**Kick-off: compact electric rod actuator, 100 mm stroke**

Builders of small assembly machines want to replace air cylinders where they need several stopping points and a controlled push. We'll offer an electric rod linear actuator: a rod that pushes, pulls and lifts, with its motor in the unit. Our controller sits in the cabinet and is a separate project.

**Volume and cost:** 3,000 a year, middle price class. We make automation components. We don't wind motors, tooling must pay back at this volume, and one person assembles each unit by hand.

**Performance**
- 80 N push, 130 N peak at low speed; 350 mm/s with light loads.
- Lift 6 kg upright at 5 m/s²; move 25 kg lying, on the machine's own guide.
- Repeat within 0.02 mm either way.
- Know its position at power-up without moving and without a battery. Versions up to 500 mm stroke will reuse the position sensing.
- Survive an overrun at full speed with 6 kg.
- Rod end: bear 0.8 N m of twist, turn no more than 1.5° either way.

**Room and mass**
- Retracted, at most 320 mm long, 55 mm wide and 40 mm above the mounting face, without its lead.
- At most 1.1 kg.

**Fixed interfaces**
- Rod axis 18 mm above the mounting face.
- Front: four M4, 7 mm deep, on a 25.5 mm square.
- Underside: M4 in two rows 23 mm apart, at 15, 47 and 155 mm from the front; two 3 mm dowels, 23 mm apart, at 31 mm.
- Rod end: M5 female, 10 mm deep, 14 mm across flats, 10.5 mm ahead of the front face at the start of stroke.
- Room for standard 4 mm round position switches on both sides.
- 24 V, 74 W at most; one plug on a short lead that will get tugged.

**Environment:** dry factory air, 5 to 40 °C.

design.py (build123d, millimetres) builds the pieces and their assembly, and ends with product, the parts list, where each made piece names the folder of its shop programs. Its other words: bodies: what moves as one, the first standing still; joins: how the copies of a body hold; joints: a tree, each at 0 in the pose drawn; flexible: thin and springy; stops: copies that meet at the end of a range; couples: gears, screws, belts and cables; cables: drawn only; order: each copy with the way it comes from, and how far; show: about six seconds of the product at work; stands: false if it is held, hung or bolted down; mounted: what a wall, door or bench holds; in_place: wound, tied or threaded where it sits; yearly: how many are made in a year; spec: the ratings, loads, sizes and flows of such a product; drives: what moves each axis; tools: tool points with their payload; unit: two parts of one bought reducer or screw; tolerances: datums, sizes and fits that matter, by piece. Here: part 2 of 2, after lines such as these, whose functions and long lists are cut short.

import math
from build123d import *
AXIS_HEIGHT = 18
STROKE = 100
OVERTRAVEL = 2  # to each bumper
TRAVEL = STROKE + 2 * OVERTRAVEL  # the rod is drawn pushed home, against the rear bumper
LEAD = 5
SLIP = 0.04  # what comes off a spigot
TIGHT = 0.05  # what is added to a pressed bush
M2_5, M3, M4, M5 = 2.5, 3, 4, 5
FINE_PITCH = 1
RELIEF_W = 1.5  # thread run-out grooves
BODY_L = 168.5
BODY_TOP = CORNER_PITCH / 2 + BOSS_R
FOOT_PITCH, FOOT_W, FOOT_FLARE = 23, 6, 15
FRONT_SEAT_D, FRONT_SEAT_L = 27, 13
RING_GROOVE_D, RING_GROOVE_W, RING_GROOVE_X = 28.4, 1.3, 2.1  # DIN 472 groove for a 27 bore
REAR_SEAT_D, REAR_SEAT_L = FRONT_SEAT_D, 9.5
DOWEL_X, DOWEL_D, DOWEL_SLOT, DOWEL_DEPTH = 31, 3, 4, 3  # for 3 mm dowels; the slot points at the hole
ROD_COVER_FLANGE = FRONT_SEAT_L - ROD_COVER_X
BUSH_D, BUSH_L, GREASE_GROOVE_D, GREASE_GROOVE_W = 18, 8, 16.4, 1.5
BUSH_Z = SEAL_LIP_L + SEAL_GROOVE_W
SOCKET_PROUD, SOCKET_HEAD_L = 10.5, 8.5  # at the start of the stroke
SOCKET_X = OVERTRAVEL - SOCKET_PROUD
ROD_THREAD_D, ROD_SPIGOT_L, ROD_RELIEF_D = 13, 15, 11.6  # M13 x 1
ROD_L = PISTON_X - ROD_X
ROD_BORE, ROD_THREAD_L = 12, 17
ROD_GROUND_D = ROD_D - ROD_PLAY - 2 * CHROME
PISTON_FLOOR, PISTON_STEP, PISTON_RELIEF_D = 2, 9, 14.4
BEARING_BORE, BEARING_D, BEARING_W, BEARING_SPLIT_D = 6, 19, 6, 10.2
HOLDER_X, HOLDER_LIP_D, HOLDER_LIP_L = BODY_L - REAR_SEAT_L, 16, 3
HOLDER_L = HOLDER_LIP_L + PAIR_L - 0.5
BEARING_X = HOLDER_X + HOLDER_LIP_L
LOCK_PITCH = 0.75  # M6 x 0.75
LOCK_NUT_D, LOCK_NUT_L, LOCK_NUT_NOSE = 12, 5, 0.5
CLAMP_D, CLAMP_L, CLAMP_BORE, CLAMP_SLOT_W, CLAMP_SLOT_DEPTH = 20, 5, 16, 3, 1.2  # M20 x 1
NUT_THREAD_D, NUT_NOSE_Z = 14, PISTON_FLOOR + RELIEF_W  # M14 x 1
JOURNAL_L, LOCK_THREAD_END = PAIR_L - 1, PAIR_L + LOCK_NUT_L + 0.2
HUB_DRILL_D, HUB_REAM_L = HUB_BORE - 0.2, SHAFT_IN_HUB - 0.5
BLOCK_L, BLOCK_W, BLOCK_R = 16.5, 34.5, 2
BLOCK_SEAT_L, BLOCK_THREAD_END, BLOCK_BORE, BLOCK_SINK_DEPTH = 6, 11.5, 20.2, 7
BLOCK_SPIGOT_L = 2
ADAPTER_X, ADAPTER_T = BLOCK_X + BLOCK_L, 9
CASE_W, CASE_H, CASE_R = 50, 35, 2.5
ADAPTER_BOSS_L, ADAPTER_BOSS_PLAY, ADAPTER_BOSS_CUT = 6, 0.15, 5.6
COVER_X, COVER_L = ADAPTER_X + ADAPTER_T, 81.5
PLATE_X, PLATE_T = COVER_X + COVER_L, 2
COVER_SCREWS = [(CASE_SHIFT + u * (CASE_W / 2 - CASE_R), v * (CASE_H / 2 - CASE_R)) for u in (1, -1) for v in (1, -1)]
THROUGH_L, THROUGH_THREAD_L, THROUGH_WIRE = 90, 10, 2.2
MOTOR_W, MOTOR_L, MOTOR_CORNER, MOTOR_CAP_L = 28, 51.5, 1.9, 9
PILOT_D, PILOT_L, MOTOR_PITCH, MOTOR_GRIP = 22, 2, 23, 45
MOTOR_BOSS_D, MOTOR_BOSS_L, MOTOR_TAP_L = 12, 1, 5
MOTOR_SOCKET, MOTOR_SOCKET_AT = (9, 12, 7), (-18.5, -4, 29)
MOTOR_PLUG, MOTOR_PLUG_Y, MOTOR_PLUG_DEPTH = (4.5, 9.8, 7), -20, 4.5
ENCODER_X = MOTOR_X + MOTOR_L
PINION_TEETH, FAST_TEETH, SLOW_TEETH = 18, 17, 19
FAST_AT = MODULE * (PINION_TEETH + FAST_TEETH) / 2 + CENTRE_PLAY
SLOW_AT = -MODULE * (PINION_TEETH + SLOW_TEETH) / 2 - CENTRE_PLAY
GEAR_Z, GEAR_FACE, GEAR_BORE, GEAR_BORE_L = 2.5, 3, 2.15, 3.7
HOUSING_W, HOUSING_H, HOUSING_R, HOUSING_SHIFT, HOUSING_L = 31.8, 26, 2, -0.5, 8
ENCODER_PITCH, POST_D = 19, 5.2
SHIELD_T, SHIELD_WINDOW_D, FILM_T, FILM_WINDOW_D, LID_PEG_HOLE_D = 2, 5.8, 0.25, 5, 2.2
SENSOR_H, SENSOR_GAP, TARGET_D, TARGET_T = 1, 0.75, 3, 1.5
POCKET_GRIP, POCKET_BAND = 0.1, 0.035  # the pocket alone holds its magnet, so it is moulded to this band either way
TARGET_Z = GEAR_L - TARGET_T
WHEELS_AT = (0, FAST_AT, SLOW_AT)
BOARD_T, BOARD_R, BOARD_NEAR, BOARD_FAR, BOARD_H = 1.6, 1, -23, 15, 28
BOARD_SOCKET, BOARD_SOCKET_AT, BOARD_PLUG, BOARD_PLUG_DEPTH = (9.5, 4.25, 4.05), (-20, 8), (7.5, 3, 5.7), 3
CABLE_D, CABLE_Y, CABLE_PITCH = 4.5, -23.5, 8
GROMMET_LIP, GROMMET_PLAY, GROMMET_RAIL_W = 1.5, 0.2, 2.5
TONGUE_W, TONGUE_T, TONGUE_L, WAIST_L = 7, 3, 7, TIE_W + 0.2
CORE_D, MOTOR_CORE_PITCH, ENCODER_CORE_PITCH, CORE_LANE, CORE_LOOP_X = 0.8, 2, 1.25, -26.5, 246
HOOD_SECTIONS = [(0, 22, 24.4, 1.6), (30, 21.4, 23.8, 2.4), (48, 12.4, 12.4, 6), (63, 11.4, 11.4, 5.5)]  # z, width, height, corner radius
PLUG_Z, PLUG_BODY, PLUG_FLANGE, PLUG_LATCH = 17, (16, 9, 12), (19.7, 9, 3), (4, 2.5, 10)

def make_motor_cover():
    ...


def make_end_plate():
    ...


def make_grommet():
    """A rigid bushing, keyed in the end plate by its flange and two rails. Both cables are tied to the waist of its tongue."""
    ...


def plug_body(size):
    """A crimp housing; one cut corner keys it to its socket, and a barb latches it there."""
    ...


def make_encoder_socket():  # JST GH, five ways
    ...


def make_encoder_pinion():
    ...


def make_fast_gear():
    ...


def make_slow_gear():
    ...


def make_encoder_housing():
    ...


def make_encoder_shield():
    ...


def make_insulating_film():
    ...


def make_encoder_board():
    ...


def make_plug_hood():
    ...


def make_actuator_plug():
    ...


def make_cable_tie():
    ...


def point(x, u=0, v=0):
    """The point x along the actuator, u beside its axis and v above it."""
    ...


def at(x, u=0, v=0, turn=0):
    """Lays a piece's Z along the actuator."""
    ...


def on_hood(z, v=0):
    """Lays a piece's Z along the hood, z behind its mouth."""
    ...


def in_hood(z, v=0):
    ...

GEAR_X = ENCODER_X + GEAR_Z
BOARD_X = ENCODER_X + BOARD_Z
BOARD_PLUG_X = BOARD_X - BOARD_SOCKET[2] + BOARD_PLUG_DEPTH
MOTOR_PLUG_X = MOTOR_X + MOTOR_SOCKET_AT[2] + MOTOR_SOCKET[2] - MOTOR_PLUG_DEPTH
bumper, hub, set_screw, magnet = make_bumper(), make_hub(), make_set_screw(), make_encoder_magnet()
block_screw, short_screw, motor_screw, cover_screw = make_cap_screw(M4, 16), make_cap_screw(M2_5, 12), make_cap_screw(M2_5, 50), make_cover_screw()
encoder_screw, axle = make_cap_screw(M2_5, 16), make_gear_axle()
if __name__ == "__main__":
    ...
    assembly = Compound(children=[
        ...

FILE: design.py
        at(MOTOR_PLUG_X, MOTOR_PLUG_Y, MOTOR_SOCKET_AT[1]) * plug_body(MOTOR_PLUG),  # Motor plug-1
        at(ENCODER_X) * make_encoder_housing(),  # Encoder housing-1
        *[at(ENCODER_X, u) * axle for u in (FAST_AT, SLOW_AT)],  # Gear axle
        at(GEAR_X) * make_encoder_pinion(),  # Encoder pinion-1
        at(GEAR_X, FAST_AT) * make_fast_gear(),  # Encoder fast gear-1
        at(GEAR_X, SLOW_AT, turn=180) * make_slow_gear(),  # Encoder slow gear-1
        *[at(GEAR_X + TARGET_Z, u) * magnet for u in WHEELS_AT],  # Encoder magnet
        at(ENCODER_X + HOUSING_L) * make_encoder_shield(),  # Encoder shield-1
        at(BOARD_X - FILM_T) * make_insulating_film(),  # Insulating film-1
        at(BOARD_X) * make_encoder_board(),  # Encoder board-1
        *[at(BOARD_X + BOARD_T, 0, v * ENCODER_PITCH / 2) * encoder_screw for v in (1, -1)],  # Encoder screw
        at(BOARD_X, *BOARD_SOCKET_AT, turn=90) * Rot(0, 180, 0) * make_encoder_socket(),  # Encoder socket-1
        at(BOARD_PLUG_X, *BOARD_SOCKET_AT, turn=90) * Rot(0, 180, 0) * plug_body(BOARD_PLUG),  # Encoder plug-1
        at(COVER_X) * make_motor_cover(),  # Motor cover-1
        at(PLATE_X) * make_end_plate(),  # End plate-1
        at(PLATE_X) * make_grommet(),  # Grommet-1
        at(PLATE_X - GROMMET_LIP, CABLE_Y) * make_cable_tie(),  # Cable tie-1
        *[at(PLATE_X + PLATE_T, u, v) * cover_screw for u, v in COVER_SCREWS],  # Cover screw
        on_hood(0) * make_plug_hood(),  # Plug hood-1
        on_hood(PLUG_Z) * make_actuator_plug(),  # Actuator plug-1
    ])


def made(name, material, finish, **more):
    return {name: {"folder": name.lower().replace(" ", "_"), "material": material, "finish": finish, **more}}


def thread(male, d, pitch, start, end, v=0):
    return {"male": male, "d": d, "pitch": pitch, "from": [0, v, start], "to": [0, v, end]}


def fit(z, size, d=0, **more):
    """A bore by a point on its axis, or a spigot of diameter d by a point on its skin."""
    return {"at": [d / 2, 0, z], "size": size, **more}


def face(d, z, place):
    return {"at": [0, d / 2, z], "place": place}


def copies(name, count):
    return [f"{name}-{k + 1}" for k in range(count)]


def put(names, way=None, travel=20):
    names = [names] if isinstance(names, str) else names
    return {"put": names, "from": way, "travel": travel} if way else {"put": names}


def cable(v, loop, height):
    """A lead's jacket: from the grommet's tongue out through its hole, round the loop and into the hood."""
    straight = [point(x, CABLE_Y, v) for x in (JACKET_X, EXIT_X)]
    way = [["frame", p, REAR] for p in straight]
    loop = [straight[-1], *loop, in_hood(HOOD_SECTIONS[-1][0], height)]
    way += [["frame", list(p), list((Vector(*b) - Vector(*a)).normalized())] for a, p, b in zip(loop, loop[1:], loop[2:])]
    way += [["frame", p, INTO_HOOD] for p in (loop[-1], in_hood(PLUG_Z + PLUG_BODY[2], height))]
    return {"d": CABLE_D, "finish": "#dedfd6 plastic", "through": way}


def cores(colours, pitch, v, *stations):
    """A lead's stripped cores, side by side: from the plug through stations (x, u, v, way), past the board's edge and into the jacket at v."""
    wires = []
    for k, colour in enumerate(colours):
        step = k - (len(colours) - 1) / 2
        way = [["frame", point(x, u, height + step * pitch), heading] for x, u, height, heading in stations]
        way += [["frame", point(x, u, v + step * CORE_D), REAR] for x, u in ((BOARD_X, (CORE_LANE + CABLE_Y) / 2), (JACKET_X, CABLE_Y))]
        wires.append({"d": CORE_D, "finish": f"{colour} plastic", "through": way})
    return wires


FRONT, REAR, ABOVE, NEAR, FAR = [-1, 0, 0], [1, 0, 0], [0, 0, 1], [0, -1, 0], [0, 1, 0]
INTO_HOOD = list(Vector(in_hood(0)) - Vector(in_hood(1)))
JACKET_X, EXIT_X = PLATE_X - TONGUE_L, PLATE_X + PLATE_T + GROMMET_LIP
ENCODER_LOOP = [(297, -27.5, 22), (314, -46, 22), (310, -73, 21.5), (290, -100, 21), (261, -113, 18.5), (226, -116, 16), (200, -114.5, 15)]
MOTOR_LOOP = [(296, -29, 14), (313, -47, 13.5), (310, -71, 13), (287, -98, 13), (259, -114, 11.5), (226, -117.5, 10), (200, -115, 10)]
MOTOR = "high-torque hybrid stepper motor 28 x 51.5 (NEMA 11, as PKP225D15), two phases, 24 V 1.5 A, 0.19 N m, double shaft, with socket"
BALL_SCREW = "rolled ball screw 8 x 5 with nut"
WHEELS = ("Encoder pinion", "Encoder fast gear", "Encoder slow gear")

product = {
    "name": "Electric rod linear actuator, size 16, 100 mm stroke, in-line stepper with battery-less absolute encoder",
    "yearly": 3000,
    "pieces": {
        **made("Body", "aluminium 6063-T6", "#e4e7ea aluminium"),
        **made("Rod cover", "aluminium 6061-T6", "aluminium"),
        **made("Bushing", "phosphor bronze", "bronze"),
        **made("Rod seal", "rubber NBR", "black rubber"),
        **made("Bumper", "TPU", "#c9a24b plastic"),
        **made("Rod end socket", "free-cutting steel 11SMnPb30", "nickel", threads=[thread(True, ROD_THREAD_D, FINE_PITCH, SOCKET_HEAD_L + RELIEF_W, SOCKET_HEAD_L + ROD_SPIGOT_L)]),
        **made("Rod", "stainless steel 304", "chrome", threads=[thread(False, ROD_THREAD_D, FINE_PITCH, 0, ROD_THREAD_L), thread(False, ROD_THREAD_D, FINE_PITCH, ROD_L, ROD_L - ROD_THREAD_L)]),
        **made("Piston", "aluminium 6061-T6", "aluminium", threads=[thread(True, ROD_THREAD_D, FINE_PITCH, -RELIEF_W, -ROD_SPIGOT_L), thread(False, NUT_THREAD_D, FINE_PITCH, PISTON_STEP, NUT_NOSE_Z)]),
        **made("Rotation stopper", "acetal (POM)", "white plastic"),
        **made("Lock nut", "free-cutting steel 11SMnPb30", "blackened steel", threads=[thread(False, BEARING_BORE, LOCK_PITCH, 0, LOCK_NUT_L)]),
        **made("Bearing holder", "aluminium 6061-T6", "aluminium"),
        **made("Bearing stopper", "aluminium 6061-T6", "aluminium", threads=[thread(True, CLAMP_D, FINE_PITCH, 0, CLAMP_L)]),
        **made("Coupling hub", "aluminium 6061-T6", "aluminium"),
        **made("Spider", "rubber NBR", "black rubber"),
        **made("Motor block", "aluminium 6063-T6", "#c3c9ce aluminium", threads=[thread(False, CLAMP_D, FINE_PITCH, BLOCK_THREAD_END, BLOCK_SEAT_L)]),
        **made("Motor adapter", "aluminium 6061-T6", "#d5d9dc aluminium"),
        **made("Motor cover", "aluminium 6063-T6", "#cdd1d4 aluminium"),
        **made("End plate", "aluminium 5052-H32", "#cdd1d4 aluminium"),
        **made("Cover screw", "cold-heading steel C10C", "zinc steel", threads=[thread(True, M2_5, 0.45, THROUGH_THREAD_L - THROUGH_L, -THROUGH_L)]),
        **made("Grommet", "PA6", "#4c5862 plastic"),
        **made("Encoder housing", "PBT-GF30", "black plastic"),
        **made("Encoder pinion", "acetal (POM)", "white plastic"),
        **made("Encoder fast gear", "acetal (POM)", "white plastic"),
        **made("Encoder slow gear", "acetal (POM)", "white plastic"),
        **made("Encoder shield", "steel DC01", "zinc steel"),
        **made("Insulating film", "PET", "white plastic"),
        **made("Encoder board", "FR4", "green plastic"),  # its firmware and the calibration of the main angle are left out
        **made("Plug hood", "TPE", "#777c7e plastic"),
        "Retaining ring": {"bought": "internal retaining ring (circlip) DIN 472 27 x 1.2", "material": "spring steel", "finish": "blackened steel", "grams": 1.8, "flexible": True},
        "Piston magnet": {"bought": "split ring magnet 22.2 x 18.5 x 3.9, rubber-bonded ferrite", "material": "rubber", "finish": "#3b2f2a rubber", "grams": 1.7},
        # The nut and the screw's end are made to the maker's drawing; the balls and their returns are left out
        "Ball screw shaft": {"bought": BALL_SCREW, "material": "bearing steel 100Cr6", "finish": "steel", "grams": 55, "threads": [thread(True, BEARING_BORE, LOCK_PITCH, LOCK_THREAD_END, JOURNAL_L)]},
        "Ball nut": {"bought": BALL_SCREW, "material": "case-hardening steel 16MnCr5", "finish": "steel", "grams": 26, "threads": [thread(True, NUT_THREAD_D, FINE_PITCH, PISTON_STEP + 0.3, NUT_NOSE_Z)]},
        "Bearing inner ring": {"bought": "BEARING 626"},  # a matched pair, shielded and greased; balls and shields are left out
        "Bearing outer ring": {"bought": "BEARING 626"},
        "Gear axle": {"bought": "ISO2338 2x6"},
        "Hub set screw": {"bought": "ISO4026 M3x5"},
        "Block screw": {"bought": "ISO4762 M4x16"},
        "Adapter screw": {"bought": "ISO4762 M2.5x12"},
        "Motor screw": {"bought": "ISO4762 M2.5x50"},
        "Encoder screw": {"bought": "ISO4762 M2.5x16"},
        "Motor stator": {"bought": MOTOR, "material": "electrical steel M400-50A", "finish": "#2b2d30 paint", "grams": 160,
                         "threads": [thread(False, M2_5, 0.45, MOTOR_L, MOTOR_L - MOTOR_TAP_L, v * ENCODER_PITCH / 2) for v in (1, -1)]},
        "Motor rotor": {"bought": MOTOR, "material": "steel C45", "finish": "steel", "grams": 40},
        "Encoder magnet": {"bought": "MAGNET 3x1.5"},  # a grade for 150 C, magnetised across its diameter, which is ground to 0.02 either way
        "Motor plug": {"bought": "crimp plug JST PHR-4, 2 A", "material": "PA6", "finish": "white plastic", "grams": 0.4},
        "Encoder socket": {"bought": "board socket JST BM05B-GHS-TBT, 1 A", "material": "PA6", "finish": "#e8e0c8 plastic", "grams": 0.3},
        "Encoder plug": {"bought": "crimp plug JST GHR-05V-S, 1 A", "material": "PA6", "finish": "white plastic", "grams": 0.2},
        "Actuator plug": {"bought": "latching wire-to-wire connector plug, 2 x 5 crimp contacts, 3 mm pitch, 5 A", "material": "PA6", "finish": "black plastic", "grams": 3},
        "Cable tie": {"bought": "cable tie 3.6 mm", "material": "PA6", "finish": "white plastic", "grams": 0.2, "flexible": True},
    },
    "bodies": {
        "frame": ["Body-1"],
        "rod": ["Rod end socket-1", "Rod-1", "Piston-1", "Piston magnet-1", "Rotation stopper-1", "Ball nut-1"],
        "screw": ["Ball screw shaft-1", *copies("Bearing inner ring", 2), "Lock nut-1",
                  *copies("Coupling hub", 2), *copies("Hub set screw", 2), "Spider-1", "Motor rotor-1", "Encoder pinion-1", "Encoder magnet-1"],
        "fast gear": ["Encoder fast gear-1", "Encoder magnet-2"],
        "slow gear": ["Encoder slow gear-1", "Encoder magnet-3"],
    },
    "joins": [
        ["Bushing-1", "Rod cover-1", "press"], ["Rod seal-1", "Rod cover-1", "snap"], ["Retaining ring-1", "Body-1", "snap"],
        ["Bumper-1", "Rod cover-1", "snap"], ["Bumper-2", "Bearing holder-1", "snap"], ["Piston magnet-1", "Piston-1", "snap"],
        ["Rotation stopper-1", "Piston-1", "press"], ["Encoder pinion-1", "Motor rotor-1", "press"],
        *[[wheel + "-1", magnet, "press"] for wheel, magnet in zip(WHEELS, copies("Encoder magnet", 3))],
        *[["Encoder housing-1", axle, "overmould"] for axle in copies("Gear axle", 2)],
        ["Encoder socket-1", "Encoder board-1", "solder"], ["Cable tie-1", "Grommet-1", "tie"],
        ["Encoder plug-1", "Encoder socket-1", "snap"], ["Motor plug-1", "Motor stator-1", "snap"],
    ],
    "joints": [
        {"name": "stroke", "type": "slide", "on": "frame", "moves": "rod", "at": point(0), "axis": FRONT, "range": [0, TRAVEL]},
        {"name": "screw", "type": "hinge", "on": "frame", "moves": "screw", "at": point(BEARING_X + BEARING_W), "axis": REAR},
        {"name": "fast gear", "type": "hinge", "on": "frame", "moves": "fast gear", "at": point(GEAR_X + GEAR_FACE / 2, FAST_AT), "axis": REAR},
        {"name": "slow gear", "type": "hinge", "on": "frame", "moves": "slow gear", "at": point(GEAR_X + GEAR_FACE / 2, SLOW_AT), "axis": REAR},
    ],
    "stops": [
        {"joint": "stroke", "at": 0, "between": ["Ball nut-1", "Bumper-2"]},
        {"joint": "stroke", "at": TRAVEL, "between": ["Piston-1", "Bumper-1"]},
    ],
    "couples": [
        {"follows": "screw", "drive": "stroke", "ratio": 360 / LEAD, "between": ["Ball screw shaft-1", "Ball nut-1"], "unit": True},
        {"follows": "fast gear", "drive": "screw", "ratio": -PINION_TEETH / FAST_TEETH, "between": ["Encoder fast gear-1", "Encoder pinion-1"]},
        {"follows": "slow gear", "drive": "screw", "ratio": -PINION_TEETH / SLOW_TEETH, "between": ["Encoder slow gear-1", "Encoder pinion-1"]},
    ],
    # The motor holds 0.19 N m and turns with 0.134 at 1.5 A. Through the 5 mm lead at 90%, with 4 N of seal drag and 0.004 N m in the bearings,
    # 80 N at the rod end takes 0.078 N m, the 130 N peak 0.123, and lifting 6 kg at 5 m/s2 0.105 with the rotor.
    # 350 mm/s is 4,200 rpm, which the motor reaches in closed loop, by phase advance, with a light load only.
    "drives": [{"joint": "stroke", "by": ["Motor stator-1", "Motor rotor-1"], "rated": 80, "peak": 130, "speed": 350, "brake": False}],
    # The rod carries 6 kg upright; lying, it moves 25 kg that an outside guide carries.
    "tools": [{"on": "Rod end socket-1", "at": point(SOCKET_X), "payload_kg": 6}],
    # Rails, all from the controller in its cabinet, which takes 24 V and 74 W at most, through the actuator plug:
    #   motor phases A and B, 24 V chopped, 1.5 A each: the controller's stepper driver, lower cable (4 x 0.2 mm2), motor plug
    #   encoder, 5 V 0.1 A, and its RS-485 pair: upper cable (2 x 2 x 0.1 mm2, shielded), encoder plug, socket J1
    #   3.3 V 0.08 A: regulator on the encoder board, for its three angle sensors, controller and line driver
    # The main angle has 4,096 counts a turn and lags 0.35 degrees at 5 m/s2, a fifth of a step.
    # This version has no brake: the machine's stop button cuts the motor supply through its safety relay, and a raised load then falls.
    # Where it must not, the machine holds it or takes the version with a brake.
    # The body is earthed through its mounting screws. Pull and push on the jackets end at the tie; the cores lie slack beyond it.
    # In the hood the jackets run right up to the plug
    "cables": [
        cable(CABLE_PITCH / 2, ENCODER_LOOP, CABLE_D / 2),
        cable(-CABLE_PITCH / 2, MOTOR_LOOP, -CABLE_D / 2),
        *cores(("green", "white", "yellow", "black", "red"), ENCODER_CORE_PITCH, CABLE_PITCH / 2,
               (BOARD_PLUG_X - BOARD_PLUG[2], *BOARD_SOCKET_AT, FRONT), (CORE_LOOP_X + 3.5, *BOARD_SOCKET_AT, FRONT),
               (CORE_LOOP_X, (BOARD_SOCKET_AT[0] + CORE_LANE) / 2, BOARD_SOCKET_AT[1], NEAR), (CORE_LOOP_X + 3.5, CORE_LANE, BOARD_SOCKET_AT[1], REAR)),
        *cores(("black", "green", "red", "blue"), MOTOR_CORE_PITCH, -CABLE_PITCH / 2,
               (MOTOR_PLUG_X + MOTOR_PLUG[2], MOTOR_PLUG_Y, MOTOR_SOCKET_AT[1], REAR), (ENCODER_X, CORE_LANE, MOTOR_SOCKET_AT[1], REAR)),
    ],
    # Every screw and fine thread goes in with thread lock; the lock nut is tightened to 1.5 N m, the bearing stopper to 4, the block screws to 1.5.
    # A sleeve over the socket's flats guards the seal as it goes on.
    # Motor and encoder are built and calibrated as one unit. To mate it, a key through the block's hole holds the front hub, and the motor is set to its stored angle.
    # Grommet, tie, hood and all three plugs come on the cables as one harness, which the cover slides over
    # The encoder plug is pinched home, with a finger behind the board.
    "order": [
        {"group": "bearing set", "steps": [put("Bearing holder-1"), *[put([f"Bearing outer ring-{k}", f"Bearing inner ring-{k}"], REAR) for k in (1, 2)], put("Bumper-2", FRONT)]},
        {"group": "piston set", "steps": [put("Piston-1"), put("Piston magnet-1", FRONT), put("Rotation stopper-1", REAR)]},
        {"group": "spindle", "steps": [
            put(["Ball screw shaft-1", "Ball nut-1"]), put("@piston set", FRONT, 135), put("@bearing set", REAR, 35), put("Lock nut-1", REAR),
            put("Rod-1", FRONT, 115), put("Rod end socket-1", FRONT)]},
        {"group": "rod guide", "steps": [put("Rod cover-1"), put("Bushing-1", FRONT), put("Rod seal-1", FRONT), put("Bumper-1", REAR)]},
        {"group": "front hub", "steps": [put("Coupling hub-1"), put("Hub set screw-1", NEAR), put("Spider-1", REAR)]},
        *[{"group": wheel.lower(), "steps": [put(f"{wheel}-1"), put(magnet, REAR)]} for wheel, magnet in zip(WHEELS, copies("Encoder magnet", 3))],
        {"group": "gear case", "steps": [put("Encoder housing-1"), put(copies("Gear axle", 2), REAR)]},
        {"group": "board", "steps": [put("Encoder board-1"), put("Encoder socket-1", FRONT)]},
        {"group": "motor", "steps": [
            put(["Motor stator-1", "Motor rotor-1"]), put("@gear case", REAR), *[put("@" + wheel.lower(), REAR) for wheel in WHEELS],
            put("Encoder shield-1", REAR), put("Insulating film-1", REAR), put("@board", REAR), put(copies("Encoder screw", 2), REAR),
            put("Coupling hub-2", FRONT), put("Hub set screw-2", FAR)]},
        {"group": "cable anchor", "steps": [put("Grommet-1"), {"put": ["Cable tie-1"], "in_place": "tied"}]},
        put("Body-1"), put("@spindle", REAR, 185), put("@rod guide", FRONT, 45), put("Retaining ring-1", FRONT),
        put("Motor block-1", REAR, 30), put(copies("Block screw", 4), REAR, 25), put("Bearing stopper-1", REAR), put("@front hub", REAR),
        put("Motor adapter-1", REAR), put(copies("Adapter screw", 4), REAR, 25), put("@motor", REAR), put(copies("Motor screw", 4), REAR, 75),
        put("Motor plug-1", REAR, 12), put("Encoder plug-1", FRONT, 12),
        put("Motor cover-1", REAR, 90), put("@cable anchor", REAR), put("End plate-1", FAR, 55), put(copies("Cover screw", 4), REAR, 100),
        put("Actuator plug-1", ABOVE), put("Plug hood-1", [-c for c in INTO_HOOD], 35),
    ],
    "show": [
        {"move": {"stroke": OVERTRAVEL + STROKE}, "seconds": 1.2}, {"move": {"stroke": 40}, "seconds": 0.8}, {"move": {"stroke": 80}, "seconds": 0.6},
        {"move": {"stroke": OVERTRAVEL + STROKE}, "seconds": 2, "steady": True}, {"move": {"stroke": 0}, "seconds": 1.4},
    ],
    "tolerances": {
        "Body": {"general": "ISO 2768-mK", "datums": [[0, -BODY_TOP + 1.5, 0], [0, 0, FRONT_SEAT_L / 2]],
                 "features": [fit(FRONT_SEAT_L / 2, "H7"), fit(BODY_L - REAR_SEAT_L / 2, "H7", position=0.05),
                              face(RING_GROOVE_D - 0.7, RING_GROOVE_X, 0.03), face(FRONT_SEAT_D - 2, FRONT_SEAT_L, 0.03),
                              {"at": [FOOT_PITCH / 2, DOWEL_DEPTH / 2 - AXIS_HEIGHT, DOWEL_X], "d": DOWEL_D, "size": "H9"}]},
        "Rod": {"general": "ISO 2768-mK", "features": [fit(ROD_L / 2, "h7", ROD_GROUND_D, ra=0.2)]},
        "Rod cover": {"general": "ISO 2768-mK", "datums": [[0, FRONT_SEAT_D / 2 - 1, ROD_COVER_FLANGE], [(FRONT_SEAT_D - SLIP) / 2, 0, ROD_COVER_FLANGE / 2]],
                      "features": [fit(ROD_COVER_FLANGE / 2, "h7", FRONT_SEAT_D - SLIP), fit(BUSH_Z + BUSH_L / 2, "H7", position=0.02), face(FRONT_SEAT_D - 2, 0, 0.02)]},
        "Bushing": {"general": "ISO 2768-mK", "features": [fit(BUSH_L / 4, "H7", ra=0.8), fit(BUSH_L / 2, "h7", BUSH_D + TIGHT)]},
        "Bearing holder": {"general": "ISO 2768-mK", "datums": [[0, REAR_SEAT_D / 2 - 1, 0], [(REAR_SEAT_D - SLIP) / 2, 0, HOLDER_L / 2]],
                           "features": [fit(HOLDER_L / 2, "h7", REAR_SEAT_D - SLIP), fit(HOLDER_LIP_L + BEARING_W, "H7", position=0.02, ra=0.8)]},
        "Motor block": {"general": "ISO 2768-mK", "datums": [[0, BLOCK_W / 2 - 1.5, 0], [0, 0, BLOCK_SEAT_L / 2]],
                        "features": [fit(BLOCK_SEAT_L / 2, "H7"), fit(BLOCK_L + BLOCK_SPIGOT_L / 2, "h8", PILOT_D - SLIP, position=0.05), face(BLOCK_W - 3, BLOCK_L, 0.05)]},
        "Motor adapter": {"general": "ISO 2768-mK", "datums": [[0, CASE_H / 2 - 1.5, 0], [0, 0, ADAPTER_T / 2]],
                          "features": [fit(ADAPTER_T / 2, "H7"), face(PILOT_D + 4, ADAPTER_T + ADAPTER_BOSS_L, 0.05)]},
        "Coupling hub": {"general": "ISO 2768-mK", "features": [fit(HUB_REAM_L / 4, "H7")]},
        **{wheel: {"general": "ISO 20457 TG6", "features": [fit(TARGET_Z + TARGET_T / 2, [-POCKET_BAND, POCKET_BAND])]} for wheel in WHEELS},
    },
    "stands": False,
    "mounted": ["Body-1"],
    "spec": {
        "size": [290, None, None], "grams": 910, "volts": 24, "watts": 74, "celsius": [5, 40], "rpm": 4200,
        "ambient": 55,  # inside the motor cover
        "mates": [["Rod end socket-1", "M5"], ["Body-1", "M4"]],
        "loads": [{"on": "Rod end socket-1", "newtons": 130, "way": way, "at": point(SOCKET_X)} for way in (REAR, FRONT)],
    },
}
